**Driverless delivery vehicle for industrial parks**

**Who needs it and why**
Parks and campuses move parcels and spare parts between buildings all day, and a person with a van is dear for that. We need a driverless four-wheeled carrier with a closed cargo box. The recipient opens it at the vehicle.

**Load**
- 200 kg, spread over the floor; at least 170 litres
- A standard 600 × 400 × 220 mm crate goes in and out from either side without being lifted over a high edge

**Size and mass**
- At most 900 mm wide, 1,650 long, 1,100 high
- At most 160 kg empty
- Turns round in a 1.8 m aisle

**Driving**
- 1.5 m/s on the flat; ramps of 10 degrees, fully laden
- Passes over obstacles 60 mm high between the wheels
- 1.6 kW of drive power in all, on 48 V

**Duty**
- 6 hours on a charge, half of it driving
- Full charge in 5 hours, also unattended; one person can swap the energy store
- Outdoors in rain, IP54

**Safety**
- A stop button within reach at both ends and both sides
- Touching someone at a creep of 0.3 m/s stops it
- A knock against a post at 0.5 m/s does no damage
- With a flat battery, staff can get the goods out and push it aside

**Volume, cost and maker**
- 200 a year
- Works cost at most EUR 9,000
- The maker is a sheet-metal and machine shop that buys in drives and electronics
- No single tool above EUR 4,000
- Four fitters must finish one vehicle each working day

The designer's answer:

**What a laden round asks**

I start from 120 kg empty; the pieces add up to nearer 136 kg, so I size for 336 kg laden, or 824 N a wheel. A 10 degree ramp asks 336 × 9.81 × sin 10° = 572 N, which is 23 N m at each 315 mm wheel, about 25 with rolling drag. Other cases are a turn on the spot, a knock at 0.5 m/s (42 J) and goods dragged through a side door.

**Turning in a 1.8 m aisle**

Car-type steering needs room to swing and a linkage. Two driven wheels with castors would turn freely, but with half the weight on the drive a 10 degree ramp needs a grip of 0.176 / 0.5 = 0.35, too much on wet paint. I drive all four wheels and steer by the speed difference of the sides. The bumper corners sweep at most 2 × √(735² + 340²) = 1,620 mm.

The price is scrub. With the 670 mm wheelbase just under the 678 mm track, and friction of 0.8, each tyre drags sideways with 0.8 × 824 / √2 = 466 N. That asks 73 N m of each wheel.

**73 N m from a 400 W motor**

The 1.6 kW divides into four 400 W servo motors. A motor without gears would have to give the 73 N m itself. Through a 40:1 planetary wheel gearbox at 90 % efficiency, 1.27 N m becomes 45.7 N m rated and the 3.8 N m peak becomes 136.8. The ramp lies within the rating. The turn takes 1.6 times rated torque for about 4 s; motor peak and gearbox rating (110 N m) allow that, but not turn after turn.

The gearbox lies mostly inside the rim and carries the wheel on its own tapered roller bearings. Scrub tilts it with 466 N × 0.1575 m = 73 N m, and the wheel's load adds less than 824 N × 0.077 m = 63, against 300 allowed. Seven M6 screws clamp the hub: at 9 kN each, friction holds 7 × 9,000 × 0.15 × 0.025 = 236 N m. Opposite motors still have about 195 mm between their plugs at full droop.

**Keeping four wheels on the ground**

On a rigid frame one wheel lifts at every dip and its drive is lost. A single swing arm 120 mm long would tilt the tyre by 19.5 degrees over the travel. Two equal milled 6061 arms keep it upright, with 10 mm of travel down and 30 up. The spring gives about 50 N/mm, or 26 at the wheel, so the payload's 490 N a wheel sinks the body about 19 mm.

**A frame around two wheel tunnels**

At each axle two 4 mm S355 bulkheads stand 108 mm apart and hold the arms between them. Rails of 25 × 25 × 2 mm S235 tube join them. Steel keeps its strength beside a weld; 6061-T6 would lose much of it, and the thicker tube to make up for that would cost more of the EUR 9,000.

Each bumper beam stands on two rubber mounts. A knock of 42 J takes about 14 mm at 6 kN (½ × 6 × 14). From a post in the middle, over 390 mm between mounts, that bends the 40 × 40 × 3 beam to 585 N m / 4.9 cm³ = 120 MPa.

**Battery low, electronics above it**

The 9 kg pack lies between the axles and slides out on the right after a quarter-turn latch opens. At an end the bumper beam would lie across its way out. The electronics box stands on its tray and opens through a hatch in the cargo floor. That keeps power cables short, but the goods must come out before anyone can service it.

**A box that loads from both sides**

The roof and outer walls are about 2.55 m² of 1.5 mm skin. In 5052 aluminium that is 10 kg; in steel it would be 30, and the vehicle would stand at 156 kg with hardly any margin. So the box is aluminium on a steel chassis.

Each door opening is 738 × 280 mm clear, and 714 wide at the latch. A sill with a 48 mm ramp lets a crate slide out. The doors hinge at the nose and fold back 180 degrees, which leaves the stop buttons near the screen free. Their latches hold without power, and a key pulls them open by cable.

Two slotted 40 mm rails carry the box. On the 3 mm floor between them, 200 kg spread out gives at most 48 MPa and 8 mm of sag.

**Seeing, and touching as the last resort**

The lidar stands on a mast at the nose. From there the antenna cover on the roof hides the ground for about 7 m behind the vehicle, so the tail has a camera and an ultrasonic sensor. Eight more such sensors, four at the nose and two in each flank, and a depth camera at the nose watch the other sides.

Four stop buttons and both bumper contact edges feed a safety relay, which cuts the drives and drops the spring brakes. Two buttons face forward; two sit in wells in the flanks beside the tail, only 7.5 mm proud of the wall.

**Two hundred a year, no tool above EUR 4,000**

An injection mould for a skirt as wide as the vehicle is out of reach. The doubly curved end skirts and pedestal foot are vacuum-formed ABS, which needs draft and round edges. Most other panels are laser-cut, folded or rolled. Door frame and sill are extrusions with modest dies. Arms and uprights are milled from plate, hubs turned. Motors, gearboxes, dampers, wheels, battery and sensors are bought.

**Cables, build and service**

Motor cables leave the electronics box through entry plates, pass the bulkheads and hang in a free loop to the sprung motors. The box's own wiring ends in two sockets in its floor.

So chassis and box are built side by side. The frame is welded and coated, then takes drives, tray, electronics, deck and rails. The box is wired on a bench, set on four dowels, bolted and plugged in. Roof, mast, battery, skirts, bumpers and wheels follow.

**Check against the brief**

The flank edges, safety scanner, speed check and skates asked for below are still missing from the model that follows, and must be worked out and added before it is released.

- Payload 200 kg: met when spread, with 48 MPa in the floor against a yield of at least 130. One heavy crate in the middle could sag the floor by some 20 mm, so it belongs over the rails.
- Room: met, about 195 litres between the door frames and below the roof beams. Crate: met from both sides, 600 × 220 mm through 714 × 280, over an edge of 16 mm.
- Size: met, 806 × 1,470 × 990 mm with doors shut. An open door reaches about 410 mm past the nose bumper; door switches hold the drives off.
- Mass: about 136 kg by tally, to be weighed.
- Aisle: the width is met, 1,620 mm; turning round in it laden isn't shown yet. Repeated laden turns overheat the motors; this is the main limit of 400 W, and the controller must make the vehicle wait between them, for a time still to be worked out. With the corners at a creep of 0.3 m/s a quarter turn takes the 4 s reckoned above, but half a turn π × 0.81 / 0.3 = 8.5 s; whether the laden motors stand that is to be tested.
- Speed: met, 100 rpm gives 1.65 m/s. Ramp: met on torque.
- Obstacles: met at the laden ride height, with over 80 mm below the uprights and the belly. At full bump 71 mm are left under the belly pan's screw heads, less what the tyres give; that is to be tested.
- Power and voltage: met, 4 × 400 W at 48 V.
- Endurance: 960 Wh / 145 W = 6.6 hours if waiting takes 80 W and driving 210; to be tested. For that the screen stays dark on the road, which spares about 10 of its 12 W. That leaves 15 W for scanner and speed check (960 / 160 = 6 hours); what they take beyond it must be saved elsewhere. Driving without a halt empties the pack in 4.6 hours, or in 4.3 with those 15 W.
- Charging: met by socket and, unattended, through the dock contacts, with a 7 A charger outside the vehicle. With those 15 W the waiting vehicle takes 95 of the 336 W, so a charge lasts 960 / 241 = 4.0 hours; a 5 A charger would leave 145 W and take 6.6. The pack is ordered with a 10 A charge port. Swap: met, as pack and hatch together weigh under 10 kg.
- IP54: to be tested, above all at the roof joints and the electronics lid.
- Stop buttons: met, though from the tail one reaches round the corner, 154 mm along the flank.
- Creeping contact: to be tested at the bumpers, which give an estimated 35 mm; missed at the flanks and corners, which have no contact edge. Each flank needs one on the safety relay, proud of tyres and hinges and led round the corners as far as the bumpers reach; the 900 mm leave 47 mm a side for it. Its height and depth have to be worked out: only the belt, 410 mm up, runs unbroken past wheels and battery hatch, and below it a toe would meet the tyre first. The edge must also yield as far as the vehicle still rolls after the touch, and someone who leans on it while loading must not trip a stop that asks for a reset. At full speed only the sensors can prevent a hit, and none is safety-rated: a scanner that is, and stands rain, must guard the nose through the safety relay, at a price that weighs on the EUR 9,000. A safety-rated speed check must shrink its field at a creep, or the vehicle could neither dock nor turn in the 1.8 m aisle, and must hold backing and turns on the spot to that creep, where the contact edges serve.
- Knock at 0.5 m/s: beam met by calculation for a post in the middle, 120 MPa against the 170 at which 6063-T6 yields; a post near the beam's end, and the frame behind it, are to be tested.
- Flat battery: met for the goods, as the doors open by key. Pushing aside isn't shown: the drag of four motors behind 40:1 gears has to be measured, and to slew even the empty vehicle round one axle takes 0.8 × 667 N × 0.67 m = 358 N m, or about 330 N at the far bumper, besides that drag. For that one person needs skates under the other axle, which aren't in the model yet. The brakes hold without power, so a small 24 V battery rides along in a cradle by the right door's hinges. It plugs straight into the service socket, and its 2 Ah feed brakes and safety relay, 2.5 A at most, for 48 minutes. Staff recharge it twice a year and after each use. It stands in the cargo room, where goods that slide toward the nose can strike it; whether cradle and battery stand that is to be tested.
- Volume and tool limit: served by sheet work, vacuum forming and extrusion; tools not costed: each forming mould and extrusion die must be priced against the EUR 4,000.
- EUR 9,000: not costed. Bought drives and common tube and sheet sizes serve it, but an outdoor safety scanner costs thousands and may break it; it must be priced, with its speed check, before release.
- One a day: to be tested; the separate box and chassis serve it.

design.py (build123d, millimetres) builds the pieces and their assembly, and ends with product, the parts list, where each made piece names the folder of its shop programs. Its other words: bodies: what moves as one, the first standing still; joins: how the copies of a body hold; joints: a tree, each at 0 in the pose drawn; stops: copies that meet at the end of a range; loops: pins that close a linkage; couples: gears, screws, belts and cables; rolls: how it runs on the floor; springs: their two ends; cables: drawn only; order: each copy with the way it comes from, and how far; show: about six seconds of the product at work; along: threaded on before the wire is fixed; carries: the load of its use; yearly: how many are made in a year; spec: the ratings, loads, sizes and flows of such a product; drives: what moves each axis; tools: tool points with their payload. Part 1 of 5:

FILE: design.py
"""Autonomous logistics vehicle: a cargo box on a skid-steered chassis with four sprung 400 W wheel drives.

x runs across, y along the vehicle (the tail with the screen is at -y, the nose with the lidar at +y), z up.
Body panels are drawn on the vehicle's centre lines; all other pieces about their own axis or seat.
"""
import math
from functools import cache

from build123d import *


# Stock
SKIN, PANEL, SHEET, PLATE = 1.5, 2, 3, 4
TUBE, TUBE_WALL, TUBE_BORE_R = 25, 2, 1
TUBE_R = TUBE_WALL + TUBE_BORE_R
SHELL = 3  # wall of the ABS covers
FOAM, FOAM_GAP = 3, 2  # gaskets, free and squeezed
CLEAR = {3: 3.4, 4: 4.5, 5: 5.5, 6: 6.6, 8: 9, 10: 11, 12: 12.2, 22: 22.3}  # clearance holes
PITCH = {3: 0.5, 4: 0.7, 5: 0.8, 6: 1, 8: 1.25, 10: 1.5, 12: 1, 14: 1.5, 22: 1, 30: 1.5}
CLINCH_HOLE, STANDOFF_D = {4: 5.4, 5: 6.4}, {3: 4.2, 4: 7.1}
LEAD = 0.5  # lead-in chamfer of bores and spigots
EDGE_BREAK = 0.3  # cut edges of sheet that a hand meets are broken so much, and drawn square
TRIM_SCREW, TRIM_PILOT, TRIM_HOLE = 4.2, 3.3, 5  # ISO 7049 tapping screws

# Body
WIDTH, HEIGHT, CORNER = 780, 790, 100
LENGTH = 1300
SIDE, END = WIDTH / 2, LENGTH / 2
CLEARANCE = 105  # under the belly pan

# Wheels
TYRE_D, TYRE_W, TRACK = 315, 125, 678
WHEELBASE = 670  # no longer than the track, to turn on the spot
AXLE_Y, AXLE_Z = WHEELBASE / 2, TYRE_D / 2
RIM_D, RIM_W, RIM_DISC = 152, 100, 4  # 6 inch rim
TREAD_BLOCKS, TREAD_DEEP, TREAD_GROOVES = 40, 5, (-33, -11, 11, 33)

# Wheel drive, measured outward along the axle from the motor's flange
# Laden, a turn on the spot on dry asphalt asks 73 N m of each wheel for 4 s: within the gearbox's and the driver's
# rating, and 1.6 times the motor's, which gives 3 times for so long. A 10 degree slope asks 25 N m.
DRIVE_X = 232
RATIO, MOTOR_TORQUE, MOTOR_PEAK, MOTOR_RPM, EFFICIENCY = 40, 1.27, 3.8, 4000, 0.9  # full torque to 3000 rpm, 400 W above it
FLANGE, FLANGE_PILOT, FLANGE_PCD, PILOT_H, MOTOR_THREAD = 60, 50, 70, 3, (13, 16)  # 60 mm servo flange; depths of tap and drill
STATOR_L, BRAKE_L, ENCODER_L, MOTOR_SHAFT = 68, 32, 22, 14
UPRIGHT_T, UPRIGHT_W, UPRIGHT_END, UPRIGHT_BLEND = 30, 66, 14, 10
GEARBOX_D, GEARBOX_L, GEARBOX_PCD, SPIGOT_BORE, SPIGOT_L = 88, 71, 74, 58, 4  # it lies in the rim and carries the wheel
OUTPUT_D, OUTPUT_PCD, OUTPUT_PILOT, OUTPUT_DOWEL = 63, 50, 31.5, 6  # flange ISO 9409-1-50-7-M6
HUB_AT, HUB_L, HUB_D, HUB_FLANGE, HUB_PILOT, HUB_BORE = UPRIGHT_T + GEARBOX_L, 22, 124, 14, 67, 23  # for a 4 x 100 wheel with a 67.1 bore
HUB_SCREW_SEAT, HUB_SCREW_BORE, HUB_WINDOW_PCD, HUB_WINDOW = 15.5, 11, 94, 20
WHEEL_PCD, WHEEL_STUD, STUD_L, RIM_BOSS, CONE_SEAT = 100, 12, 38, 8, (13.5, 19)  # M12 x 1.5 with 60 degree seats
STUD_HOLE, STUD_KNURL, STUD_KNURL_L, STUD_HEAD = 12.5, 12.8, 12, 20  # the knurl's crests are 0.3 larger than the hub's reamed hole, and cut into it
KNURL_DEEP = 0.2  # the knurl is drawn as a plain cylinder at half of its teeth's height
ORING_CORD, ORING_SEAT, ORING_DEEP = 1.5, 54, 1.2

# Suspension: two equal arms and a coil-over damper at each wheel
ARM_L, ARM_SLOPE, ARM_SPACING, ARM_W, ARM_GAP, ARM_T, ARM_EYE_R = 120, 12, 130, 99, 68.4, 22, 10
ARM_WEB, ARM_WEB_TOP, ARM_CORNER = (55, 99), 4, 9  # the web lies low, to clear motor and spring
DROOP, BUMP = -5, 14.5  # degrees: 10 mm down, 30 mm up
PIN, BUSH_D, BUSH_L, BUSH_FLANGE, BUSH_LIP, PIN_THREAD_L = 12, 14, 12, 20, 1, 16
STUB_D, STUB_L, STUB_HEAD, STUB_FLATS, STUB_THREAD, STUB_RELIEF = PIN - 0.04, 26.5, 6, 19, 14, (11.7, 3)
BOSS_D, BOSS_L, BOSS_COLLAR_D, BOSS_COLLAR = 20, 11, 24, 3
PIVOT_OUT, PIVOT_DOWN = 14, 55  # the upright's lower pin, from the motor's flange and the axle
OUTER_PIVOT = Vector(DRIVE_X + PIVOT_OUT, 0, AXLE_Z - PIVOT_DOWN)
INNER_PIVOT = OUTER_PIVOT + Vector(-ARM_L, 0, 0).rotate(Axis.Y, ARM_SLOPE)
UPPER = Vector(0, 0, ARM_SPACING)
DAMPER_L, DAMPER_LEAN, DAMPER_EYE_D, DAMPER_EYE_W, CLEVIS = 150, 33, 20, 20, 21.5
DAMPER_FOOT = OUTER_PIVOT + UPPER
DAMPER_TOP = DAMPER_FOOT + Vector(0, 0, DAMPER_L).rotate(Axis.Y, -DAMPER_LEAN)
DAMPER_D, DAMPER_BORE, DAMPER_BOTTOM, DAMPER_ROD, SPRING_SEAT = 30, 20, 74, 10, 43
SPRING_D, SPRING_WIRE, SPRING_COILS, SPRING_FITTED, SPRING_FREE = 48, 6.5, 5, 84, 95  # 51 N/mm, still pressed at full droop: 200 kg leave 19 mm of the travel

# Frame
FRAME_Z, DECK_Z, RAIL_X, TOP_RAIL_L = CLEARANCE + PANEL, 392, 195, 1240
TUNNEL, TUNNEL_FLOOR_W = 108, 260  # between the two bulkheads of an axle; the arms have 1 mm of end play
# A knock on a bumper strut goes down its foot, round the arms through the tunnel floor, along the lower rail and up the braces to the deck.
TUNNEL_WING, TUNNEL_R, TUNNEL_DRAIN = 50, 20, (130, 90)  # the floor's wings reach under the strut feet and the lower rails
TUNNEL_TOOLING_X = 100  # two holes hold the floor while its edges are broken, and drain it afterwards
BRACE, BRACE_WALL, BRACE_LEAN, BRACE_TOP_Y = 20, 1.5, 25, 260
BULKHEAD_X, BULKHEAD_TOP_X, BULKHEAD_LIP, LIP_HOLE = 215, 250, 32, 20
BULKHEAD_BEND_R = 2 * PLATE  # S355 takes a wider bend than the other sheets
BULKHEAD_WAIST_X, BULKHEAD_KNEES = 178, (205, 245, 300, 352)  # the waist clears the damper
CABLE_WAY, MOTOR_WAY = (264, 74, 331), (208, 136, 202)  # width, height and z of a bulkhead's windows
LIGHTENING_D, LIGHTENING_AT, KEY_HOLE = 44, (146, 192), 22
BAY_Y, OVERHANG_Y = AXLE_Y - TUNNEL / 2 - PLATE, AXLE_Y + TUNNEL / 2 + PLATE
LIP_Y = (AXLE_Y - TUNNEL / 2 - LIP_HOLE, AXLE_Y + TUNNEL / 2 + LIP_HOLE)
POST_Y, CAP_T, VENT, LUG_R, DRIVER_HOLE = 590, 8, 4, 14, 10
LUG_TOE, LUG_HEEL, LUG_BLEND = 5, 3, 6  # a damper lug's toe reaches under the top rail, and is shallow to clear the preload ring
EYE_Y, EYE_DROP, EYE_D, EYE_R, EYE_L = 589, 18, 20, 19, 64  # to tow it and to lash it down
PAN_W, PAN_LIP, PAN_SCREW_Y = 440, 22, (-205, 0, 205)
END_PAN_Y, END_PAN_L, END_PAN_PITCH, PAN_UNIT_SCREW_X = 488, 126, 70, 76
DECK_SCREW_X, DECK_LIP, DECK_TAB = (-150, 0, 150), 33, (135, 245)
PLUG_WINDOW = (330, 170, 0, 520)  # with an end panel off, a hand reaches up through it to the body plug
DECK_WINDOWS = [PLUG_WINDOW, (340, 90, 0, AXLE_Y), (160, 300, 275, 0),  # the others save weight
                *[(wide, long, s * x, y) for wide, long, x, y in ((90, 250, 312, AXLE_Y), (130, 90, 275, 560)) for s in (-1, 1)]]
PAYLOAD_X, PAYLOAD_L, PROFILE = 232, 1000, 40
RAIL_DOWEL, RAIL_DOWEL_L, RAIL_DOWEL_Y, RAIL_DOWEL_HOLE = 10, 50, 470, 10.5  # they find the deck below and the box above
SLOT_W, SLOT_LIP, SLOT_ROOM, SLOT_DEEP = 8.2, 4.5, 20, 12.2  # slot 8 profile
DECK_TOP = DECK_Z + SHEET
FLOOR_Z = DECK_TOP + PROFILE
FLOOR_TOP, FLOOR_BOLT_Y, FLOOR_HATCH_BOLT_Y = FLOOR_Z + SHEET, 400, 240
FLOOR_WINDOW, FLOOR_HATCH = (400, 570), (504, 610)  # the way to the electronics; the hatch rests on both rails

# Bumpers
BUMPER_L, BUMPER_H, BUMPER_Z, BUMPER_OUT, BUMPER_WALL = 680, 46, 182, 85, 3
BUMPER_CAP, BUMPER_PLUG, BUMPER_MOUTH, PLUG_TIGHT = 12, 12, 32, 0.8
EDGE_H, EDGE_T, EDGE_LEAD = 18, 7.5, (-6, 150)  # the contact strip; its lead leaves near a mount, where the beam bends least
MOUNT_D, MOUNT_H = 30, 30  # rubber mounts give the beam 15 mm more travel, and keep a knock at 0.5 m/s under 3 kN a strut
BEAM_H, BEAM_D, BEAM_WALL = 40, 40, 3  # 6 kN from a post in the middle give 120 MPa
BEAM_Y, BEAM_L = END + MOUNT_H / 2, BUMPER_L - 2 * BUMPER_CAP
STRUT_L, STRUT_TOP = BEAM_Y - MOUNT_H - CAP_T - OVERHANG_Y, BUMPER_Z + TUBE / 2

# Skirts, mudguards, belt and end panels
SKIRT_X, SKIRT_LOW, SKIRT_CORNER, SKIRT_JOINT, SEAM = 386, 180, 96, 560, 2
SIDE_TUCK, END_TUCK = (340, 370), (245, 80)  # the height where the skirt starts to curve under, and the radius
SKIRT_WINDOW_W, SKIRT_WINDOW_Z, STRUT_NOTCH, ROUTED_R = 260, 272, 36, 8
SKIRT_SCREW_Y, SKIRT_SCREW_Z, SKIRT_SLOT = (-500, -170, 170, 500), 373, 8  # the slots let the ABS grow in the sun
STAY_W, STAY_Y, STAY_ANGLE, STAY_KINK, STAY_TIP = 20, (120, 545), 20, 15, 10  # the side skirts' lower stays
GUARD_R, GUARD_SPAN, GUARD_IN, GUARD_OUT, GUARD_LEG, GUARD_FOOT, ARCH_R = 195, 40, 262, 398, 100, 25, 199
GUARD_SCREW_X, GUARD_SCREW_Y = (282, 342), 150
BELT_END, BELT_SIDE = (351, 477), (385, 433)  # lower and upper edge at the ends and along the sides
BELT_SCREW_X, BELT_SCREW_Z = 168, 376
BELT_SIDE_SCREW_Y, BELT_SIDE_SCREW_Z = (30, 260, 490), 412
PANEL_W, PANEL_LOW, PANEL_TOP = 315, 245, 407
PANEL_SCREWS = [(x, z) for x in (-148, 148) for z in (254, 318)]
LAMP_W, LAMP_H, LAMP_T, LAMP_Z, LEAD_HOLE = 352, 16, 5, 427, 6
KEY_SWITCH, POWER_BUTTON, RESET_BUTTON, TAIL_SONAR, TAIL_CAMERA = (-92, 367), (0, 371), (-119, 297), (105, 367), (-55, 367)
CHARGE_SOCKET, SERVICE_SOCKET = (-32, 365), (32, 365)  # in the nose
DOCK_Z, DOCK_PITCH, DOCK_BLOCK, DOCK_R, DOCK_SCREW_X = 305, 80, (170, 50, 12), 8, 72
CONTACT_D, CONTACT_H, CONTACT_L, CONTACT_PASS = 32, 6, 36, 24
DOCK_COLLAR_D, DOCK_COLLAR_H = CONTACT_PASS - 1, 6  # the block's collars reach through the panel, and keep all live metal off it
CONTACT_NUT, LUG_T, LUG_L, LUG_BARREL = (13, 4), 0.8, 22, 5  # each cable lug is clamped between two nuts
LOW_SONARS = [(-95, 365), (95, 365)]

# Cargo box
WALL_LOW, WALL_TOP = DECK_TOP + 5, HEIGHT - SKIN - FOAM_GAP
PARTITION_Y, PARTITION_LIP, LOCK_LEAD_X = 440, 18, -93
BAY_WINDOW, BAY_LAP = (400, 220), 20  # the way to an end bay and to the studs in its wall
SCREEN_W, SCREEN_H, SCREEN_Z, SCREEN_BORDER, SCREEN_RIM, SCREEN_DEEP = 300, 228, 622, 7, 15, 32
SCREEN_STUDS = [(x, SCREEN_Z + z) for x in (-178, 178) for z in (-90, 90)]
ROOF_SEAM, ROOF_RIM, ROOF_BAR = 180, 34, 50
ROOF_BEAM_W, ROOF_BEAM_H = 20, 30  # a tube under each seam
ROOF_EDGE_SCREW, ROOF_SEAM_SCREW, GASKET_W = 24, 16, 14
ROOF_SPANS = {"end": 5, "side": 3, "seam": 6}  # between screws 122 apart at most the gasket lifts a panel by 0.2 of its 1 mm
# The doors hinge at the nose end, so that an open one leaves the stop buttons beside the screen free; a door's own y runs toward its lock.
DOOR_W, DOOR_TOP, DOOR_GAP, DOOR_DEEP = 770, 750, 3, 24  # the opening reaches down to the floor
DOOR_H, DOOR_Z = DOOR_TOP - FLOOR_TOP, (DOOR_TOP + FLOOR_TOP) / 2
SILL_TOP, SILL_RAMP, SILL_WALL = 4.5, 48, 2  # a crate slides up its ramp and out
PULL_Y, PULL_CUT, PULL_DEEP, PULL_LEDGE, PULL_STUD = 296, (34, 100), 22, 14, 60
JAMB_DEEP, JAMB_LAP, JAMB_FOOT, JAMB_FOOT_T, JAMB_WALL = 32, 16, 28, 5, 2.5
DOOR_SEAL, CORNER_GAP = 10, 0.3  # the door's edge sinks 3 into the seal
HINGE_Z, HINGE_L, HINGE_LEAF, HINGE_T, HINGE_R, HINGE_PITCH, BACKING = 120, 50, 25, 6, 6.5, 30, (30, 290, 5)
HINGE_PIN, HINGE_SPLIT, HINGE_HOLE, HINGE_SINK = 6, 6, 5.3, 10.6  # the door's barrel rests on the fixed one, HINGE_SPLIT above the middle
HINGE_PIN_HEAD, HINGE_PIN_HEAD_H = 8.5, 1.5
BUFFER_D, BUFFER_H, BUFFER_REACH, DOOR_OPEN = 20, 2 * HINGE_R, 150, 180  # the door folds back until its buffer meets the wall
HINGE_Y = -DOOR_W / 2 + DOOR_GAP / 2
LOCK_FACE, LOCK_FRONT, LOCK_CASE, LOCK_SCREWS = DOOR_W / 2 - JAMB_LAP, -JAMB_DEEP - 2 * PLATE, (68, 70, 19), [(-58, -27), (-58, 27)]
LOCK_PLATE_H, LOCK_PLATE_REACH, CLAW_AT, CLAW_Y, CLAW_W, CLAW_OPEN = 80, 46, (-50, 16), 358, 8, 90
STRIKE_Y, STRIKE_W, STRIKE_FOOT, STRIKE_REACH, STRIKE_SLOT, STRIKE_STUDS = 343, 44, 26, 72, 12, [(CLAW_Y, -13), (CLAW_Y, 13)]
STRIKER_D, STRIKER_L = 8, 21
STRIKER_X = CLAW_AT[0] - (CLAW_W + STRIKER_D) / 2
STOP_BUTTONS = [(-235, 690), (235, 690)]  # in the nose, behind the bumper's line
FLANK_Y, SIDE_SONAR_Z, RELEASE_Z = 496, 540, DOOR_Z + 22  # between door and corner
WELL_Z, WELL_D, WELL_DEEP, WELL_WALL = 695, 80, 30, 2.5  # a sunk stop button on each side of the screen
WELL_SCREW = 50  # a button head above and below it, high on each flank
DEPTH_CAMERA, DEPTH_CAMERA_Z, DEPTH_CAMERA_STUD = (110, 28), 700, 72
HIGH_SONARS = [(-230, 530), (230, 530)]
BODY_SOCKET = (132, -530)  # in the floor of each end bay, facing down: the box is wired on the bench, and plugged in once it is on
RISER, GROMMET_HOLE = (150, -490), 30  # where the box's own leads pass under its floor
RISER_LEADS = {"locks": (4, 4, 7), "lamp": (2, -8, 3), "network": (-7, -3, 5)}  # place in the grommet, diameter
INLET_LEADS, SMALL_GROMMET = [(4, 5.5, 8), (4, -5.5, 8), (-6, 4, 4), (-5.5, -3.5, 6)], 12
COMPUTER, COMPUTER_FEET = (0, -530), (105, 45)
ROUTER, ROUTER_SCREW_X, JUNCTIONS, JUNCTION_SCREW_X = (72, 570), 66, [(200, -575), (-200, 575)], 46
PUSH_BATTERY, PUSH_AT, PUSH_SCREW_X, PUSH_CRADLE_H = (70, 42, 80), (304, 413), 44, 40  # it lifts the brakes when the pack is flat; it stands clear of sill, hinge post and payload rail
SPEAKER_Z, SPEAKER_STUD, GRILLE_HOLE, GRILLE_PITCH = 570, 42, 6, 11

# Roof
COVER_W, COVER_L, COVER_POST, COVER_AT, COVER_DRAFT, COVER_DRAIN = 415, 290, 20, (15, -435), 8, 0.5
COVER_H = COVER_POST - SKIN + SHELL
COVER_POSTS = [(COVER_AT[0] + x, COVER_AT[1] + y) for x in (-180, 180) for y in (-115, 115)]
GNSS_AT, LTE_AT, STUB_ANTENNA_AT = (15, -500), (305, -545), (241, -545)
SPARE_POINTS = [(-290, -365), (-230, -450)]  # M4 fixing points for a beacon or a further antenna, shut by screws
PEDESTAL_Y, COLUMN_D, COLUMN_SEAM, SEAM_ANGLE = 505, 134, 1, -115
LIDAR_Z, LIDAR_D, LIDAR_H, LIDAR_BASE, LIDAR_CAP = 885, 120, 105, 14, 16
SEAT_T, SEAT_SPIGOT, SEAT_PCD, LIDAR_DOWEL, LIDAR_LEAD = 14, 4, 108, 44, 28
# A round dowel places the lidar and a diamond pin clocks it: the narrow lands let the holes' distance stray by 0.13 either way.
LIDAR_PIN, LIDAR_PIN_L, LIDAR_PIN_SUNK, DIAMOND_LAND, DIAMOND_W, DIAMOND_SHANK = 4, 12, 8, 0.8, 3.6, 3
DIAMOND_TIGHT = 0.02  # the shank is s6 in an H7 hole, so that the lands keep their direction
FOOT_W, FOOT_L, FOOT_R, FOOT_BRIM, FOOT_EAVES, FOOT_H, FOOT_TOP, FORM_R = 300, 230, 20, 14, 25, 55, 160, 5
FOOT_SCREWS = [(x, y) for x in (-143, 143) for y in (-70, 70)]
PEDESTAL_PLATE, PEDESTAL_T = (310, 170), 6  # it lies on two bearers and on the partition's lip
BEARER_X, BEARER_W, BEARER_H, BEARER_SCREW_Y = 105, 30, 25, 45  # channels from the partition to the nose wall carry the mast
WHIP_X, WHIP_L = 42, 72
FOOT_LIFT, FOOT_GLANDS, GLAND, GLAND_PITCH = 2.5, (80, 48), 12, 1.5  # the foot drains all round, and each lead has a gland
EYEBALL_D, EYEBALL_Z, CAMERA_DIP = 20, 11, (12, 12, 0)  # degrees below the horizon: left, right, and back over the roof
STUD_SEAL, STUD_SEAL_GAP = (18, 1), 0.8  # the washer under a camera or the whip, and its thickness when squeezed

# Battery and electronics box
BATTERY_L, BATTERY_W, BATTERY_H, BATTERY_X = 460, 160, 110, 345
TRAY_Z, TRAY_TOP, TRAY_IN, TRAY_LIP, TRAY_BACK = FRAME_Z + TUBE, 250, BATTERY_W + 2, 24, -212
TRAY_EAR, TRAY_WINDOW, TRAY_WINDOW_X, TRAY_WINDOW_Z = 45, (110, 64), (-80, 60, 200), 195
LIP_END, LIP_RAMP_W, FLARE_AT, FLARE_Z, FLARE_L, FLARE_ANGLE = 276, 16, 328, (152, 232), 13, 30  # the lead-in of lips and walls
BATTERY_NOSE, PLUG_Z = (18, 10), 40  # the pack's inner end tapers; its plug lies low, and fits one way up only
PAD, PAD_Y, PAD_X = (40, 12), 67, (-75, 254)  # foam under the lips and on the pack presses it down over the last of its way
DETENT_X, DETENT_TRAVEL = 325, 320  # a plunger halts the pack with 56 mm of its flat top under the lips, and its middle outside the skirt for a second hand
TRAY_SCREWS = [(x, y) for x in (-RAIL_X, RAIL_X) for y in (-30, 30)]
BATTERY_Z, SOCKET_X, SOCKET_SCREW_Y = TRAY_Z + SHEET, BATTERY_X - BATTERY_L - 22, 52  # the hatch stops 2 mm before the socket would
HATCH_W, HATCH_TOP, HANDLE_Z, HANDLE_PITCH = 190, 298, 200, 100
LATCH, LATCH_D, LATCH_FLATS, LATCH_GRIP, CAM_L, CAM_W = (61, 280), 22, 20, 18, 30, 19
CAM_SLOT, CAM_PLAY = (6, 37), 0.3
BOX_W, BOX_L, BOX_T, BOX_TOP, BOX_BULB = 340, 470, PANEL, DECK_TOP - 8, 10  # the lid squeezes the seal's bulb by 2
BOX_WINDOW, LID, LID_LIP = (BOX_W + 12, BOX_L + 26), (372, 546), 16  # the box passes the window with its entry plates on
BOX_FLOOR = TRAY_TOP + BOX_T
BOX_STUDS = [(x, y) for x in (-158, 158) for y in (-69, 69)]
BOX_INLET, ENTRY_Z, ENTRY_CUT, ENTRY_SCREW_X = (SOCKET_X, 0), 348, (188, 36), 102
ENTRY_COLUMNS, ENTRY_ROWS = (-84, -62, -40, -20, 0, 20, 40, 62, 84), (-10, 10)
MOTOR_CABLE, ENCODER_CABLE = 12, 6
DRIVERS, DRIVER_SCREW_X = [(62, -182), (-62, -182), (62, 182), (-62, 182)], 54
DIN_AT, DIN_L, DIN_SCREW_Y = (92, -55), 172, (-72, 72)  # EN 60715 rail, 35 x 7.5
FUSE_BOX, CONTACTOR, BUS_BLOCK, RELEASE_MODULE = (-98, 62), (-105, -62), (-20, 0), (-75, -118)
FUSE_SCREW_X, CONTACTOR_SCREW_X, BUS_SCREW_Y, RELEASE_SCREW_X = 46, 34, 46, 36
BOARD_AT, BOARD_W, BOARD_L, BOARD_T, BOARD_STANDOFF = (80, 87), 120, 100, 1.6, 10
BOARD_HOLES = [(x, y) for x in (-55, 0, 55) for y in (-45, 45)]
BOARD_PORTS = dict(zip(("battery", "panel", "relay", "supply", "drives", "tail", "sensors", "nose"), [(x, y) for y in (-43, 43) for x in (-37, -15, 15, 37)]))

LOW = (Align.CENTER, Align.CENTER, Align.MIN)
X, Y, Z = Vector(1, 0, 0), Vector(0, 1, 0), Vector(0, 0, 1)


# ---------------------------------------------------------------- features that many pieces share

def four(x, y):
    return [(a, b) for a in (-x, x) for b in (-y, y)]


def ears(at, reach):
    """The two screws of a unit whose ears lie along x."""
    return [(at[0] - reach, at[1]), (at[0] + reach, at[1])]


def spaced(first, last, spans):
    return [first + (last - first) * k / spans for k in range(spans + 1)]


def ring(d, count=4, start=45):
    """Points on a pitch circle."""
    turns = [math.radians(start + 360 * k / count) for k in range(count)]
    return [(d / 2 * math.cos(a), d / 2 * math.sin(a)) for a in turns]


def level(z):
    return Plane.XY.offset(z)


def across(y):
    """An upright plane across the vehicle, for sketches in x and z; it faces the tail."""
    return Plane.XZ.offset(-y)


def along(x):
    """An upright plane along the vehicle, for sketches in y and z; it faces right."""
    return Plane.YZ.offset(x)


def slab(plane, width, height, depth, at=((0, 0),), r=0, mode=Mode.ADD):
    """Extrudes rectangles from the plane."""
    with BuildSketch(plane) as outline:
        with Locations(*at):
            RectangleRounded(width, height, r) if r else Rectangle(width, height)
    extrude(outline.sketch, amount=depth, dir=plane.z_dir, mode=mode)


def boss(plane, d, depth, at=((0, 0),), mode=Mode.ADD):
    """Extrudes circles from the plane."""
    with BuildSketch(plane) as outline:
        with Locations(*at):
            Circle(d / 2)
    extrude(outline.sketch, amount=depth, dir=plane.z_dir, mode=mode)


def holes(plane, d, depth, at=((0, 0),)):
    boss(plane, d, depth, at, Mode.SUBTRACT)


def window(plane, width, height, depth, at=((0, 0),), r=0):
    slab(plane, width, height, depth, at, r, Mode.SUBTRACT)


def prism(plane, corners, depth, mode=Mode.ADD):
    """Extrudes a polygon from the plane."""
    with BuildSketch(plane) as outline:
        with BuildLine():
            Polyline(*corners, close=True)
        make_face()
    extrude(outline.sketch, amount=depth, dir=plane.z_dir, mode=mode)


def turned(*corners, mode=Mode.ADD):
    """Revolves a polygon of (diameter, z) about z."""
    with BuildSketch(Plane.XZ) as section:
        with BuildLine():
            Polyline(*[(d / 2, z) for d, z in corners], close=True)
        make_face()
    revolve(section.sketch, axis=Axis.Z, mode=mode)


def hexagon(z, flats, height, mode=Mode.ADD):
    with BuildSketch(level(z)) as outline:
        RegularPolygon(flats / 2, 6, major_radius=False)
    extrude(outline.sketch, amount=height, mode=mode)


def flange(middle, length, out, fold, t, leg, r=None):
    """A right-angled bend and its leg. middle: on the outer face, where the bend starts; leg: the height over all."""
    r = r or t
    plane = Plane(middle, x_dir=out, z_dir=out.cross(fold))
    with BuildSketch(plane) as section:
        with BuildLine():
            CenterArc((0, r + t), r + t, -90, 90)
            Polyline((r + t, r + t), (r + t, leg), (r, leg), (r, r + t))
            CenterArc((0, r + t), r, 0, -90)
            Line((0, t), (0, 0))
        make_face()
    extrude(section.sketch, amount=length / 2, both=True)


def flare(middle, length, out, fold, t):
    """A shallow bend and its leg, as a lead-in. middle: on the face that guides, where the bend starts."""
    centre, onward = Vector(0, 2 * t), X.rotate(Axis.Z, FLARE_ANGLE)
    inner, outer = (centre + Z.cross(onward) * -r for r in (t, 2 * t))
    with BuildSketch(Plane(middle, x_dir=out, z_dir=out.cross(fold))) as section:
        with BuildLine():
            CenterArc(centre, 2 * t, -90, FLARE_ANGLE)
            Polyline(outer, outer + onward * FLARE_L, inner + onward * FLARE_L, inner)
            CenterArc(centre, t, FLARE_ANGLE - 90, -FLARE_ANGLE)
            Line((0, t), (0, 0))
        make_face()
    extrude(section.sketch, amount=length / 2, both=True)


def closed_corners(wall, length, height, t, middle):
    """Widens a pan's wall, clear of its bend, until it nearly meets its neighbours; wall: its outer face."""
    slab(wall, length - 2 * (t + CORNER_GAP), height - 4 * t, -t, [(0, middle)])


def tube(length, width=TUBE, height=TUBE, wall=TUBE_WALL):
    """A length of tube along z, about its middle."""
    slab(level(-length / 2), width, height, length, r=wall + TUBE_BORE_R)
    window(level(-length / 2), width - 2 * wall, height - 2 * wall, length, r=TUBE_BORE_R)


def damper_stroke(lift):
    """How far the damper closes when the arms lift by so many degrees."""
    foot = INNER_PIVOT + UPPER + Vector(ARM_L, 0, 0).rotate(Axis.Y, ARM_SLOPE - lift)
    return DAMPER_L - (DAMPER_TOP - foot).length


def tuck(z, start, radius, inset=0):
    """How far the skirt has curved under at height z, on a face that lies inset below the outer one."""
    return radius - math.sqrt((radius - inset) ** 2 - max(start - z, 0) ** 2)


# ---------------------------------------------------------------- cargo box

def end_wall():
    """The sheet that wraps one end of the box from partition to partition, drawn at the tail."""
    high, middle = WALL_TOP - WALL_LOW, (WALL_TOP + WALL_LOW) / 2
    slab(across(-END), WIDTH - 2 * CORNER, high, -SKIN, [(0, middle)])
    for s in (-1, 1):
        flange((s * (SIDE - CORNER), -END, middle), high, s * X, Y, SKIN, END - PARTITION_Y, CORNER - SKIN)
    holes(along(-SIDE), CLINCH_HOLE[4], WIDTH, [(-BELT_SIDE_SCREW_Y[-1], BELT_SIDE_SCREW_Z)])
    holes(across(-END), LEAD_HOLE, -SKIN, [(0, LAMP_Z)])
    holes(along(-SIDE), CLEAR[22], WIDTH, [(-FLANK_Y, SIDE_SONAR_Z)])


WELL_SCREWS = [(0, -WELL_SCREW), (0, WELL_SCREW)]


def make_tail_wall():
    with BuildPart() as wall:
        end_wall()
        window(across(-END), SCREEN_W + 1, SCREEN_H + 1, -SKIN, [(0, SCREEN_Z)], r=3)
        holes(across(-END), 4, -SKIN, SCREEN_STUDS)
        holes(along(-SIDE), CLEAR[22], WIDTH, [(-FLANK_Y, RELEASE_Z)])
        holes(along(-SIDE), WELL_D, WIDTH, [(-FLANK_Y, WELL_Z)])
        holes(along(-SIDE), CLEAR[4], WIDTH, [(-FLANK_Y, WELL_Z + z) for _, z in WELL_SCREWS])
    return wall.part


NOSE_STUDS = ears((0, DEPTH_CAMERA_Z), DEPTH_CAMERA_STUD) + ears((0, SPEAKER_Z), SPEAKER_STUD)


def make_nose_wall():
    with BuildPart() as wall:
        end_wall()
        window(across(-END), DEPTH_CAMERA[0] + 1, DEPTH_CAMERA[1] + 1, -SKIN, [(0, DEPTH_CAMERA_Z)], r=8)
        holes(across(-END), 4, -SKIN, NOSE_STUDS)
        holes(across(-END), GRILLE_HOLE, -SKIN, [(x, SPEAKER_Z + z) for x, z in [(0, 0), *ring(2 * GRILLE_PITCH, 6, 0), *ring(4 * GRILLE_PITCH, 12, 0)]])
        holes(across(-END), CLEAR[22], -SKIN, HIGH_SONARS + STOP_BUTTONS)
    return wall.part


def hinge_holes(leaf):
    """Screws of a door's two hinges, in y and in z from the door's middle; leaf is -1 on the wall, 1 on the door."""
    return [(HINGE_Y + leaf * HINGE_PITCH / 2, z + s * HINGE_PITCH / 2) for z in (-HINGE_Z, HINGE_Z) for s in (-1, 1)]


def make_side_wall():
    with BuildPart() as wall:
        slab(Plane.YZ, 2 * PARTITION_Y, WALL_TOP - WALL_LOW, SKIN, [(0, (WALL_TOP + WALL_LOW) / 2)])
        window(Plane.YZ, DOOR_W, DOOR_H, SKIN, [(0, DOOR_Z)], r=2)
        holes(Plane.YZ, CLEAR[5], SKIN, [(-y, DOOR_Z + z) for y, z in hinge_holes(-1)])
        holes(Plane.YZ, CLINCH_HOLE[4], SKIN, [(s * y, BELT_SIDE_SCREW_Z) for y in BELT_SIDE_SCREW_Y[:-1] for s in (-1, 1)])
    return wall.part


RISERS, SOCKET_HOLES = ([(x, y), (-x, -y)] for x, y in (RISER, BODY_SOCKET))
ISOLATORS = [(COMPUTER[0] + x, COMPUTER[1] + y) for x, y in four(*COMPUTER_FEET)]
FLOOR_UNIT_SCREWS = ears(ROUTER, ROUTER_SCREW_X) + ears(PUSH_AT, PUSH_SCREW_X) + [screw for at in JUNCTIONS for screw in ears(at, JUNCTION_SCREW_X)]
FLOOR_BOLTS, FLOOR_HATCH_BOLTS = four(PAYLOAD_X, FLOOR_BOLT_Y), four(PAYLOAD_X, FLOOR_HATCH_BOLT_Y)
RAIL_DOWELS = four(PAYLOAD_X, RAIL_DOWEL_Y)


def make_cargo_floor():
    with BuildPart() as floor:
        slab(Plane.XY, WIDTH - 2 * SKIN, LENGTH - 2 * SKIN, SHEET, r=CORNER - SKIN)
        window(Plane.XY, *FLOOR_WINDOW, SHEET, r=20)
        holes(Plane.XY, CLEAR[8], SHEET, FLOOR_BOLTS + FLOOR_HATCH_BOLTS)
        holes(Plane.XY, GROMMET_HOLE, SHEET, RISERS)
        holes(Plane.XY, CLEAR[22], SHEET, SOCKET_HOLES)
        holes(Plane.XY, RAIL_DOWEL_HOLE, SHEET, RAIL_DOWELS)
        for deep, wide in ((JAMB_DEEP, JAMB_WALL), (JAMB_FOOT_T, JAMB_FOOT)):  # the door posts stand in notches
            window(Plane.XY, 2 * (deep + CORNER_GAP), wide + 2 * CORNER_GAP, SHEET, four(SIDE - SKIN, (DOOR_W + wide) / 2))
        holes(Plane.XY, CLINCH_HOLE[4], SHEET, ISOLATORS + FLOOR_UNIT_SCREWS)
    return floor.part


def make_floor_hatch():
    with BuildPart() as hatch:
        slab(Plane.XY, *FLOOR_HATCH, SHEET, r=20)
        holes(Plane.XY, CLEAR[8], SHEET, FLOOR_HATCH_BOLTS)
    return hatch.part


LOCK_LEADS, RELEASE_LEADS = (ears((0, z), SIDE - SKIN + LOCK_LEAD_X) for z in (DOOR_Z, RELEASE_Z))
BAY_COVER_SCREWS = [(x * (BAY_WINDOW[0] + BAY_LAP) / 2, z * (BAY_WINDOW[1] + BAY_LAP) / 2) for x in (-1, 0, 1) for z in (-1, 1)]


def make_partition():
    top, wide = WALL_TOP - PLATE, WIDTH - 2 * SKIN
    with BuildPart() as partition:
        slab(Plane.XZ, wide, top - 2 * SKIN - FLOOR_TOP, SKIN, [(0, (top - 2 * SKIN + FLOOR_TOP) / 2)])
        flange((0, -SKIN, top - 2 * SKIN), wide - 2 * JAMB_DEEP, Z, Y, SKIN, PARTITION_LIP)
        holes(Plane.XZ, SMALL_GROMMET, SKIN, LOCK_LEADS + RELEASE_LEADS)
        window(Plane.XZ, *BAY_WINDOW, SKIN, [(0, SCREEN_Z)], r=10)
        holes(Plane.XZ, CLINCH_HOLE[4], SKIN, [(x, SCREEN_Z + z) for x, z in BAY_COVER_SCREWS])
    return partition.part


def make_bay_cover():
    with BuildPart() as cover:
        slab(Plane.XY, *(size + 2 * BAY_LAP for size in BAY_WINDOW), SKIN, r=10)
        holes(Plane.XY, CLEAR[4], SKIN, BAY_COVER_SCREWS)
    return cover.part


JAMB = [(0, 0), (0, JAMB_FOOT), (-JAMB_FOOT_T, JAMB_FOOT), (-JAMB_FOOT_T, JAMB_WALL), (-JAMB_DEEP, JAMB_WALL), (-JAMB_DEEP, -JAMB_LAP),
        (JAMB_WALL - JAMB_DEEP, -JAMB_LAP), (JAMB_WALL - JAMB_DEEP, 0)]  # Z profile: x out of the box, y away from the opening


SILL_FACE, SILL_TOE = JAMB_WALL - JAMB_DEEP, JAMB_WALL - JAMB_DEEP - SILL_TOP - SILL_RAMP
SILL = [(SILL_FACE, 0), (SILL_FACE, -JAMB_LAP), (SILL_FACE - SILL_TOP, -JAMB_LAP), (SILL_TOE, -1), (SILL_TOE, 0), (SILL_TOE + 5, 0),
        (SILL_FACE - SILL_TOP, SILL_WALL - JAMB_LAP), (-JAMB_DEEP, SILL_WALL - JAMB_LAP), (-JAMB_DEEP, 0)]


def jamb(length, profile=JAMB):
    """A length of one of the door frame's profiles, mitred at both ends."""
    prism(level(-length), profile, 2 * length)
    far = JAMB_FOOT + 1
    prism(along(1), [(-far, far - length / 2), (far, -far - length / 2), (far, far + length / 2), (-far, length / 2 - far)], SILL_TOE - 2, Mode.INTERSECT)


def make_door_rail():
    with BuildPart() as rail:
        jamb(DOOR_W)
    return rail.part


def make_door_sill():
    with BuildPart() as sill:
        jamb(DOOR_W, SILL)
    return sill.part


def make_lock_post():
    with BuildPart() as post:
        jamb(DOOR_H)
    return post.part


HINGE_POST_HOLES = [(-y - DOOR_W / 2, z) for y, z in hinge_holes(-1)]


def make_hinge_post():
    with BuildPart() as post:
        jamb(DOOR_H)
        holes(Plane.YZ, 5, -JAMB_FOOT_T, HINGE_POST_HOLES)
    return post.part


def make_lock_plate():
    """An angle from the partition along the back of the lock post, and inward to carry the latch."""
    start = LOCK_FACE + 2 * PLATE
    with BuildPart() as plate:
        slab(along(-JAMB_DEEP), PARTITION_Y - start, LOCK_PLATE_H, -PLATE, [((PARTITION_Y + start) / 2, 0)])
        flange((-JAMB_DEEP, start, 0), LOCK_PLATE_H, -Y, -X, PLATE, LOCK_PLATE_REACH)
        holes(across(LOCK_FACE), CLINCH_HOLE[5], -PLATE, LOCK_SCREWS)
    return plate.part


PULL_STUDS = [(PULL_Y, -PULL_STUD), (PULL_Y, PULL_STUD)]


def make_door():  # its corners are welded shut, and drawn as they leave the brake
    wide, high = DOOR_W - 2 * DOOR_GAP, DOOR_H - 2 * DOOR_GAP
    with BuildPart() as door:
        slab(Plane.YZ, wide - 4 * SKIN, high - 4 * SKIN, SKIN)
        for way, reach, length in ((Y, wide, high), (-Y, wide, high), (Z, high, wide), (-Z, high, wide)):
            flange(X * SKIN + way * (reach / 2 - 2 * SKIN), length - 4 * SKIN - 2, way, -X, SKIN, DOOR_DEEP)
            closed_corners(Plane(X * SKIN + way * reach / 2, x_dir=way.cross(X), z_dir=way), length, DOOR_DEEP, SKIN, DOOR_DEEP / 2 + 2 * SKIN)
        holes(Plane.YZ, CLEAR[5], SKIN, hinge_holes(1))
        holes(Plane.YZ, 4, SKIN, STRIKE_STUDS + PULL_STUDS)
        window(Plane.YZ, *PULL_CUT, SKIN, [(PULL_Y, 0)], r=6)
    return door.part


def make_hinge_backing():
    wide, high, t = BACKING
    with BuildPart() as backing:
        slab(Plane.YZ, wide, high, -t, [(HINGE_Y + 6 + wide / 2, 0)], r=3)
        holes(Plane.YZ, 5, -t, hinge_holes(1))
    return backing.part


def make_strike():
    """Its slot sets the striker, and with it how far the door sinks into the seal."""
    bend = STRIKE_Y + SHEET
    with BuildPart() as strike:
        slab(Plane.YZ, STRIKE_FOOT, STRIKE_W, -SHEET, [(bend + STRIKE_FOOT / 2, 0)])
        flange((0, bend, 0), STRIKE_W, -Y, -X, SHEET, STRIKE_REACH)
        holes(Plane.YZ, CLEAR[4], -SHEET, STRIKE_STUDS)
        window(across(STRIKE_Y), STRIKE_SLOT, CLEAR[6], SHEET, [(STRIKER_X, 0)], r=3)
    return strike.part


def make_screen_gasket():
    with BuildPart() as gasket:
        slab(Plane.XY, SCREEN_W + 2 * SCREEN_RIM, SCREEN_H + 2 * SCREEN_RIM, FOAM, r=5)
        window(Plane.XY, SCREEN_W + 4, SCREEN_H + 4, FOAM, r=3)
    return gasket.part


# ---------------------------------------------------------------- roof

ROOF_SCREW_X, END_SEAM_Y, MIDDLE_SEAM_Y = SIDE - ROOF_EDGE_SCREW, ROOF_SEAM + ROOF_SEAM_SCREW, ROOF_SEAM - ROOF_SEAM_SCREW
SEAM_SCREW_X = spaced(-ROOF_SCREW_X, ROOF_SCREW_X, ROOF_SPANS["seam"])
END_ROOF_SCREWS = ([(x, ROOF_EDGE_SCREW - END) for x in spaced(CORNER - SIDE, SIDE - CORNER, ROOF_SPANS["end"])] + [(x, -END_SEAM_Y) for x in SEAM_SCREW_X]
                   + [screw for y in spaced(END_SEAM_Y, END - CORNER, ROOF_SPANS["side"])[1:] for screw in ears((0, -y), ROOF_SCREW_X)])
MIDDLE_ROOF_SCREWS = ([(x, s * MIDDLE_SEAM_Y) for x in SEAM_SCREW_X for s in (-1, 1)]
                      + [screw for y in spaced(-MIDDLE_SEAM_Y, MIDDLE_SEAM_Y, ROOF_SPANS["side"])[1:-1] for screw in ears((0, y), ROOF_SCREW_X)])
ROOF_SCREWS = END_ROOF_SCREWS + MIDDLE_ROOF_SCREWS + [(x, -y) for x, y in END_ROOF_SCREWS]
ROOF_BEAM_L, ROOF_POST_HOLE = WIDTH - 2 * (SKIN + JAMB_FOOT_T) - 1, STANDOFF_D[4] + 0.4


def make_roof_frame():
    """The rim round the roof, with a bar under each seam."""
    with BuildPart() as frame:
        slab(Plane.XY, WIDTH - 2 * SKIN, LENGTH - 2 * SKIN, PLATE, r=CORNER - SKIN)
        with BuildSketch() as openings:
            RectangleRounded(WIDTH - 2 * ROOF_RIM, LENGTH - 2 * ROOF_RIM, CORNER - ROOF_RIM)
            with Locations((0, -ROOF_SEAM), (0, ROOF_SEAM)):
                Rectangle(WIDTH, ROOF_BAR, mode=Mode.SUBTRACT)
            fillet(openings.vertices().filter_by(lambda v: abs(v.Y) < ROOF_SEAM + ROOF_BAR), 10)
        extrude(amount=PLATE, dir=Z, mode=Mode.SUBTRACT)
        holes(Plane.XY, STANDOFF_D[4], PLATE, ROOF_SCREWS)
    return frame.part


def make_roof_beam():  # it lies on both door rails
    with BuildPart() as beam:
        tube(ROOF_BEAM_L, ROOF_BEAM_H, ROOF_BEAM_W)
    return beam.part


def make_roof_gasket():
    """A ring along an end panel's screws. The panel seats on standoffs, which leave it FOAM_GAP; the seams drain between the rings."""
    with BuildPart() as gasket:
        with BuildSketch():
            for more, mode in ((GASKET_W / 2, Mode.ADD), (-GASKET_W / 2, Mode.SUBTRACT)):
                with BuildSketch(mode=mode):
                    RectangleRounded(2 * (ROOF_SCREW_X + more), 2 * (END - ROOF_EDGE_SCREW + more), CORNER - ROOF_EDGE_SCREW + more)
                    with Locations((0, END - END_SEAM_Y + more)):
                        Rectangle(WIDTH, LENGTH, mode=Mode.SUBTRACT)
        extrude(amount=FOAM, dir=Z)
        holes(Plane.XY, ROOF_POST_HOLE, FOAM, END_ROOF_SCREWS)
    return gasket.part


def make_middle_gasket():
    with BuildPart() as gasket:
        slab(Plane.XY, 2 * ROOF_SCREW_X + GASKET_W, 2 * MIDDLE_SEAM_Y + GASKET_W, FOAM)
        window(Plane.XY, 2 * ROOF_SCREW_X - GASKET_W, 2 * MIDDLE_SEAM_Y - GASKET_W, FOAM)
        holes(Plane.XY, ROOF_POST_HOLE, FOAM, MIDDLE_ROOF_SCREWS)
    return gasket.part


def end_roof():
    """A roof panel from its seam to the end, drawn at the tail."""
    slab(Plane.XY, WIDTH, LENGTH, SKIN, r=CORNER)
    window(Plane.XY, WIDTH, LENGTH, SKIN, [(0, END - ROOF_SEAM - SEAM / 2)])
    holes(Plane.XY, CLEAR[4], SKIN, END_ROOF_SCREWS)


def make_tail_roof():
    with BuildPart() as roof:
        end_roof()
        holes(Plane.XY, CLEAR[12], SKIN, [GNSS_AT, LTE_AT, STUB_ANTENNA_AT])
        holes(Plane.XY, STANDOFF_D[4], SKIN, COVER_POSTS)
        holes(Plane.XY, CLINCH_HOLE[4], SKIN, SPARE_POINTS)
    return roof.part


def make_middle_roof():
    with BuildPart() as roof:
        slab(Plane.XY, WIDTH, 2 * ROOF_SEAM - SEAM, SKIN, r=1)
        holes(Plane.XY, CLEAR[4], SKIN, MIDDLE_ROOF_SCREWS)
    return roof.part


PEDESTAL_LEADS, FOOT_POST = [(0, LIDAR_LEAD), *four(*FOOT_GLANDS)], round(PEDESTAL_T + SKIN + FOOT_LIFT)
MAST_SCREWS = four(BEARER_X, BEARER_SCREW_Y)


def pedestal_holes(plane, t, post, gland):
    holes(plane, CLEAR[6], t, ring(SEAT_PCD))
    holes(plane, CLEAR[5], t, MAST_SCREWS)
    holes(plane, post, t, FOOT_SCREWS)
    holes(plane, gland, t, PEDESTAL_LEADS)


def make_nose_roof():
    with BuildPart() as roof:
        end_roof()
        pedestal_holes(Plane((0, -PEDESTAL_Y, 0), x_dir=-X, z_dir=Z), SKIN, ROOF_POST_HOLE, GLAND + 0.4)
    return roof.part


def make_pedestal_plate():
    with BuildPart() as plate:
        slab(Plane.XY, *PEDESTAL_PLATE, PEDESTAL_T, r=12)
        pedestal_holes(Plane.XY, PEDESTAL_T, STANDOFF_D[4], GLAND)
    return plate.part


BEARER_L, BEARER_Y = END - PARTITION_Y - 2 * SKIN, (END + PARTITION_Y) / 2
BEARER_HOLES = [(0, PEDESTAL_Y - BEARER_Y + s * BEARER_SCREW_Y) for s in (-1, 1)]


def make_mast_bearer():
    """A channel along z, its back on y = 0."""
    with BuildPart() as bearer:
        slab(level(-BEARER_L / 2), BEARER_W, BEARER_H, BEARER_L, [(0, BEARER_H / 2)])
        window(level(-BEARER_L / 2), BEARER_W - 2 * SHEET, BEARER_H, BEARER_L, [(0, BEARER_H / 2 + SHEET)])
        holes(Plane.XZ, CLINCH_HOLE[5], -SHEET, BEARER_HOLES)
    return bearer.part


def crowned(rows, grow):
    """A hipped form through rows of (z, width, length), with every face pushed out by grow and its edges rounded."""
    with BuildPart() as form:
        for z, wide, long in rows:
            with BuildSketch(level(z)):
                Rectangle(wide, long)
        loft(ruled=True)
        offset(amount=grow, kind=Kind.ARC)
    return form.part


EDGE_R = FORM_R + SHELL  # outer radius at the edges of the formed covers
COVER_ROWS = [(z, *(size - 2 * EDGE_R - 2 * z * math.tan(math.radians(COVER_DRAFT)) for size in (COVER_W, COVER_L))) for z in (-5, COVER_H - EDGE_R)]
FOOT_ROWS = [(-5, FOOT_W - 2 * (FOOT_BRIM + EDGE_R), FOOT_L - 2 * (FOOT_BRIM + EDGE_R)),
             (FOOT_EAVES - FORM_R, FOOT_W - 2 * (FOOT_BRIM + EDGE_R) - 5, FOOT_L - 2 * (FOOT_BRIM + EDGE_R) - 5),
             (FOOT_H - EDGE_R, FOOT_TOP - EDGE_R, FOOT_TOP - 2 * EDGE_R)]


def foot_slope(way, aside=0):
    """The middle of the foot's outer slope that faces that way, as a plane."""
    (z0, *low), (z1, *high) = FOOT_ROWS[1:]
    a, b = (Vector(way.X * size[0] / 2, way.Y * size[1] / 2, z) for size, z in ((low, z0), (high, z1)))
    normal = Z.cross(way).cross(a - b).normalized() * -1
    return Plane((a + b) / 2 + normal * EDGE_R + Z.cross(way) * aside, x_dir=Z.cross(way), z_dir=normal)


CAMERA_SEATS, WHIP_SEAT = [foot_slope(-X), foot_slope(X), foot_slope(-Y)], foot_slope(-Y, WHIP_X)

def make_antenna_cover():
    with BuildPart() as cover:
        add(crowned(COVER_ROWS, EDGE_R))
        add(crowned(COVER_ROWS, FORM_R), mode=Mode.SUBTRACT)
        split(bisect_by=level(COVER_DRAIN), keep=Keep.TOP)
        holes(level(COVER_H), CLEAR[4], -SHELL, [(x - COVER_AT[0], y - COVER_AT[1]) for x, y in COVER_POSTS])
    return cover.part


def make_pedestal_foot():
    with BuildPart() as foot:
        add(crowned(FOOT_ROWS, EDGE_R))
        slab(Plane.XY, FOOT_W, FOOT_L, SHELL, r=FOOT_R)
        add(crowned(FOOT_ROWS, FORM_R), mode=Mode.SUBTRACT)
        split(bisect_by=Plane.XY, keep=Keep.TOP)
        holes(level(FOOT_H), COLUMN_D + 1, -2 * SHELL)
        holes(Plane.XY, CLEAR[4], SHELL, FOOT_SCREWS)
        for seat in (*CAMERA_SEATS, WHIP_SEAT):
            holes(seat.offset(1), CLEAR[12], -SHELL - 2)
    return foot.part


COLUMN_H = LIDAR_Z - SEAT_T - HEIGHT
COLUMN_WRAP = 360 - math.degrees(2 * COLUMN_SEAM / COLUMN_D)


def make_pedestal_column():  # its seam is welded shut, and drawn as it leaves the rolls
    with BuildPart() as column:
        with BuildSketch(Plane.XZ):
            with Locations((COLUMN_D / 2 - SHEET / 2, COLUMN_H / 2)):
                Rectangle(SHEET, COLUMN_H)
        revolve(axis=Axis.Z, revolution_arc=COLUMN_WRAP)
    return column.part


SEAT_SPIGOT_D, LIDAR_PLUG_HOLE = COLUMN_D - 2 * SHEET - 0.6, 16
SEAT_UNDERSIDE = [(SEAT_SPIGOT_D - 2, -SEAT_SPIGOT), (SEAT_SPIGOT_D, 1 - SEAT_SPIGOT), (SEAT_SPIGOT_D, 0), (COLUMN_D, 0)]
SEAT_RIM = [(COLUMN_D - 2, SEAT_T), (COLUMN_D, SEAT_T - 1)]
SEAT_PIN_HOLES = [((-LIDAR_DOWEL, 0), LIDAR_PIN), ((LIDAR_DOWEL, 0), DIAMOND_SHANK)]


def make_lidar_seat():
    with BuildPart() as seat:
        turned((0, -SEAT_SPIGOT), *SEAT_UNDERSIDE, *SEAT_RIM[::-1], (0, SEAT_T))
        holes(level(SEAT_T), CLEAR[6], -SEAT_T - SEAT_SPIGOT)
        holes(level(SEAT_T), 6, -SEAT_T - SEAT_SPIGOT, ring(SEAT_PCD))
        holes(level(SEAT_T), LIDAR_PLUG_HOLE, -SEAT_T - SEAT_SPIGOT, [(0, LIDAR_LEAD)])
        for at, d in SEAT_PIN_HOLES:
            holes(level(SEAT_T), d, -SEAT_T - SEAT_SPIGOT, [at])
    return seat.part


# ---------------------------------------------------------------- belt, skirts, panels and bumpers

def make_belt():
    """The trim that covers the gap between box and chassis; it wraps one end, to the middle of both sides."""
    with BuildPart() as form:
        slab(Plane.XY, WIDTH + 2 * SKIN, LENGTH + 2 * SKIN, HEIGHT, r=CORNER + SKIN)
        run = [-END - 2 * SKIN, -END - SKIN, CORNER - END, -SEAM / 2]
        low, high = ([(y, z) for y, z in zip(run, (end, end, side, side))] for end, side in zip(BELT_END, BELT_SIDE))
        prism(along(-WIDTH), low + high[::-1], 2 * WIDTH, Mode.INTERSECT)
    outside = [f for f in form.faces() if abs(f.normal_at().Z) < 0.01 and f.normal_at().Y < 0.5]
    with BuildPart() as belt:
        thicken(outside, amount=-SKIN)
        window(across(-END), PANEL_W + SEAM, 2 * (PANEL_TOP - BELT_END[0]) + SEAM, SKIN, [(0, BELT_END[0])], r=4)
        holes(across(-END), TRIM_HOLE, SKIN, [(x, BELT_SCREW_Z) for x in (-BELT_SCREW_X, BELT_SCREW_X)])
        holes(across(-END), LEAD_HOLE, SKIN, [(0, LAMP_Z)])
        holes(along(-WIDTH), TRIM_HOLE, 2 * WIDTH, [(-y, BELT_SIDE_SCREW_Z) for y in BELT_SIDE_SCREW_Y])
    return belt.part


@cache
def skirt_form(inset, low=SKIRT_LOW, high=DECK_TOP):
    """The room within the skirt's outer face, or within a face that lies inset below it."""
    with BuildPart() as form:
        for z0, z1, count in ((low, END_TUCK[0], 6), (END_TUCK[0], SIDE_TUCK[0], 4), (SIDE_TUCK[0], high, 2)):
            for k in range(count):
                z = z0 + (z1 - z0) * k / (count - 1)
                side, end = tuck(z, *SIDE_TUCK, inset), tuck(z, *END_TUCK, inset)
                with BuildSketch(level(z)):
                    RectangleRounded(2 * (SKIRT_X - side), 2 * (END - end), SKIRT_CORNER - end)
            loft()
    return form.part


STRUT_NOTCH_TOP = BUMPER_Z + STRUT_NOTCH / 2
END_SKIRT_HOLES = PANEL_SCREWS + [(x, BELT_SCREW_Z) for x in (-BELT_SCREW_X, BELT_SCREW_X)]


def make_end_skirt():
    with BuildPart() as skirt:
        add(skirt_form(0))
        add(skirt_form(SHELL), mode=Mode.SUBTRACT)
        split(bisect_by=across(-SKIRT_JOINT - SEAM), keep=Keep.TOP)
        window(across(-SKIRT_JOINT), SKIRT_WINDOW_W, 2 * (DECK_TOP - SKIRT_WINDOW_Z), CORNER, [(0, DECK_TOP)], r=ROUTED_R)
        window(across(-SKIRT_JOINT), STRUT_NOTCH, 2 * STRUT_NOTCH, CORNER, [(x, STRUT_NOTCH_TOP - STRUT_NOTCH) for x in (-RAIL_X, RAIL_X)], r=ROUTED_R)
        holes(across(-SKIRT_JOINT), TRIM_HOLE, CORNER, END_SKIRT_HOLES)
    return skirt.part


STAY_NORMAL = X.rotate(Axis.Y, STAY_ANGLE)
STAY_SEAT = Plane(Vector(SKIRT_X - SIDE_TUCK[1], 0, SIDE_TUCK[0]) + STAY_NORMAL * SIDE_TUCK[1], x_dir=Y, z_dir=STAY_NORMAL)
STAY_SCREWS = [(s * y, 0) for y in STAY_Y for s in (-1, 1)]


def side_skirt(hatch, drilled=True):
    """The skirt along one side, with its wheel arches; the holes for its stays are drilled once it is curved."""
    foot = (SKIRT_X - tuck(SKIRT_LOW, *SIDE_TUCK), SKIRT_LOW)
    with BuildPart() as form:
        with BuildSketch(Plane.XZ):
            with BuildLine():
                Polyline(foot, (0, SKIRT_LOW), (0, DECK_TOP), (SKIRT_X, DECK_TOP), (SKIRT_X, SIDE_TUCK[0]))
                TangentArc((SKIRT_X, SIDE_TUCK[0]), foot, tangent=(0, -1))
            make_face()
        extrude(amount=SKIRT_JOINT, both=True)
        holes(Plane.YZ, 2 * ARCH_R, WIDTH, [(-AXLE_Y, AXLE_Z), (AXLE_Y, AXLE_Z)])
        if hatch:
            window(Plane.YZ, HATCH_W + 8, 2 * (HATCH_TOP + 4), WIDTH, r=10)
    outside = [f for f in form.faces() if f.normal_at().X > 0.8]
    with BuildPart() as skirt:
        thicken(outside, amount=-SHELL)
        window(along(SKIRT_X), SKIRT_SLOT, TRIM_HOLE, -SHELL, [(y, SKIRT_SCREW_Z) for y in SKIRT_SCREW_Y], r=2)
        if drilled:
            holes(STAY_SEAT.offset(1), TRIM_HOLE, -SHELL - 2, STAY_SCREWS)
    return skirt.part


def make_left_skirt():
    return side_skirt(hatch=False)


def make_right_skirt():  # the battery comes out on this side
    return side_skirt(hatch=True)


def stay(z):
    """A strip from the top of a frame tube at height z to the inside of the skirt."""
    seat, up = STAY_SEAT.offset(-SHELL - SHEET / 2 - 0.5), STAY_NORMAL.cross(Y)
    knee = seat.origin + up * (STRUT_TOP + SHEET / 2 - seat.origin.Z) / up.Z
    foot = [(RAIL_X - TUBE / 2, z + SHEET / 2)] + [(RAIL_X + STAY_KINK, z + SHEET / 2)] * (z < STRUT_TOP)
    with BuildSketch(across(STAY_W / 2)) as section:
        with BuildLine():
            FilletPolyline(*foot, *[(p.X, p.Z) for p in (knee, seat.origin + up * STAY_TIP)], radius=1.5 * SHEET)
        trace(line_width=SHEET)
    extrude(section.sketch, amount=STAY_W, dir=-Y)
    holes(level(z), TRIM_HOLE, SHEET, [(RAIL_X, 0)])
    holes(seat.offset(SHEET), TRIM_PILOT, -2 * SHEET)


def make_middle_stay():
    with BuildPart() as strip:
        stay(TRAY_Z)
    return strip.part


def make_end_stay():
    with BuildPart() as strip:
        stay(STRUT_TOP)
    return strip.part


def make_mudguard():
    """An arc over the wheel, hung from the deck by a leg at each end; its origin is the wheel's centre line."""
    mid, top = GUARD_R + SKIN / 2, DECK_Z - SKIN / 2 - AXLE_Z
    tip, way = Vector(0, mid).rotate(Axis.Z, -GUARD_SPAN), X.rotate(Axis.Z, -GUARD_SPAN)
    knee = tip + way * 16
    with BuildPart() as guard:
        with BuildSketch(along(GUARD_IN)):
            with BuildLine():
                CenterArc((0, 0), mid, 90 - GUARD_SPAN, 2 * GUARD_SPAN)
                for s in (-1, 1):
                    FilletPolyline((s * tip.X, tip.Y), (s * knee.X, knee.Y), (s * knee.X, top), (s * (knee.X + GUARD_FOOT), top), radius=1.5 * SKIN)
            trace(line_width=SKIN)
        extrude(amount=GUARD_LEG)
        with BuildSketch(along(GUARD_IN)):
            with BuildLine():
                CenterArc((0, 0), mid, 90 - GUARD_SPAN, 2 * GUARD_SPAN)
            trace(line_width=SKIN)
        extrude(amount=GUARD_OUT - GUARD_IN)
        holes(level(top + SKIN), TRIM_HOLE, -2 * SKIN, [(x, s * GUARD_SCREW_Y) for x in GUARD_SCREW_X for s in (-1, 1)])
    return guard.part


def end_panel():
    slab(Plane.XZ, PANEL_W, PANEL_TOP - PANEL_LOW, PANEL, [(0, (PANEL_TOP + PANEL_LOW) / 2)], r=3)
    holes(Plane.XZ, TRIM_HOLE, PANEL, PANEL_SCREWS)
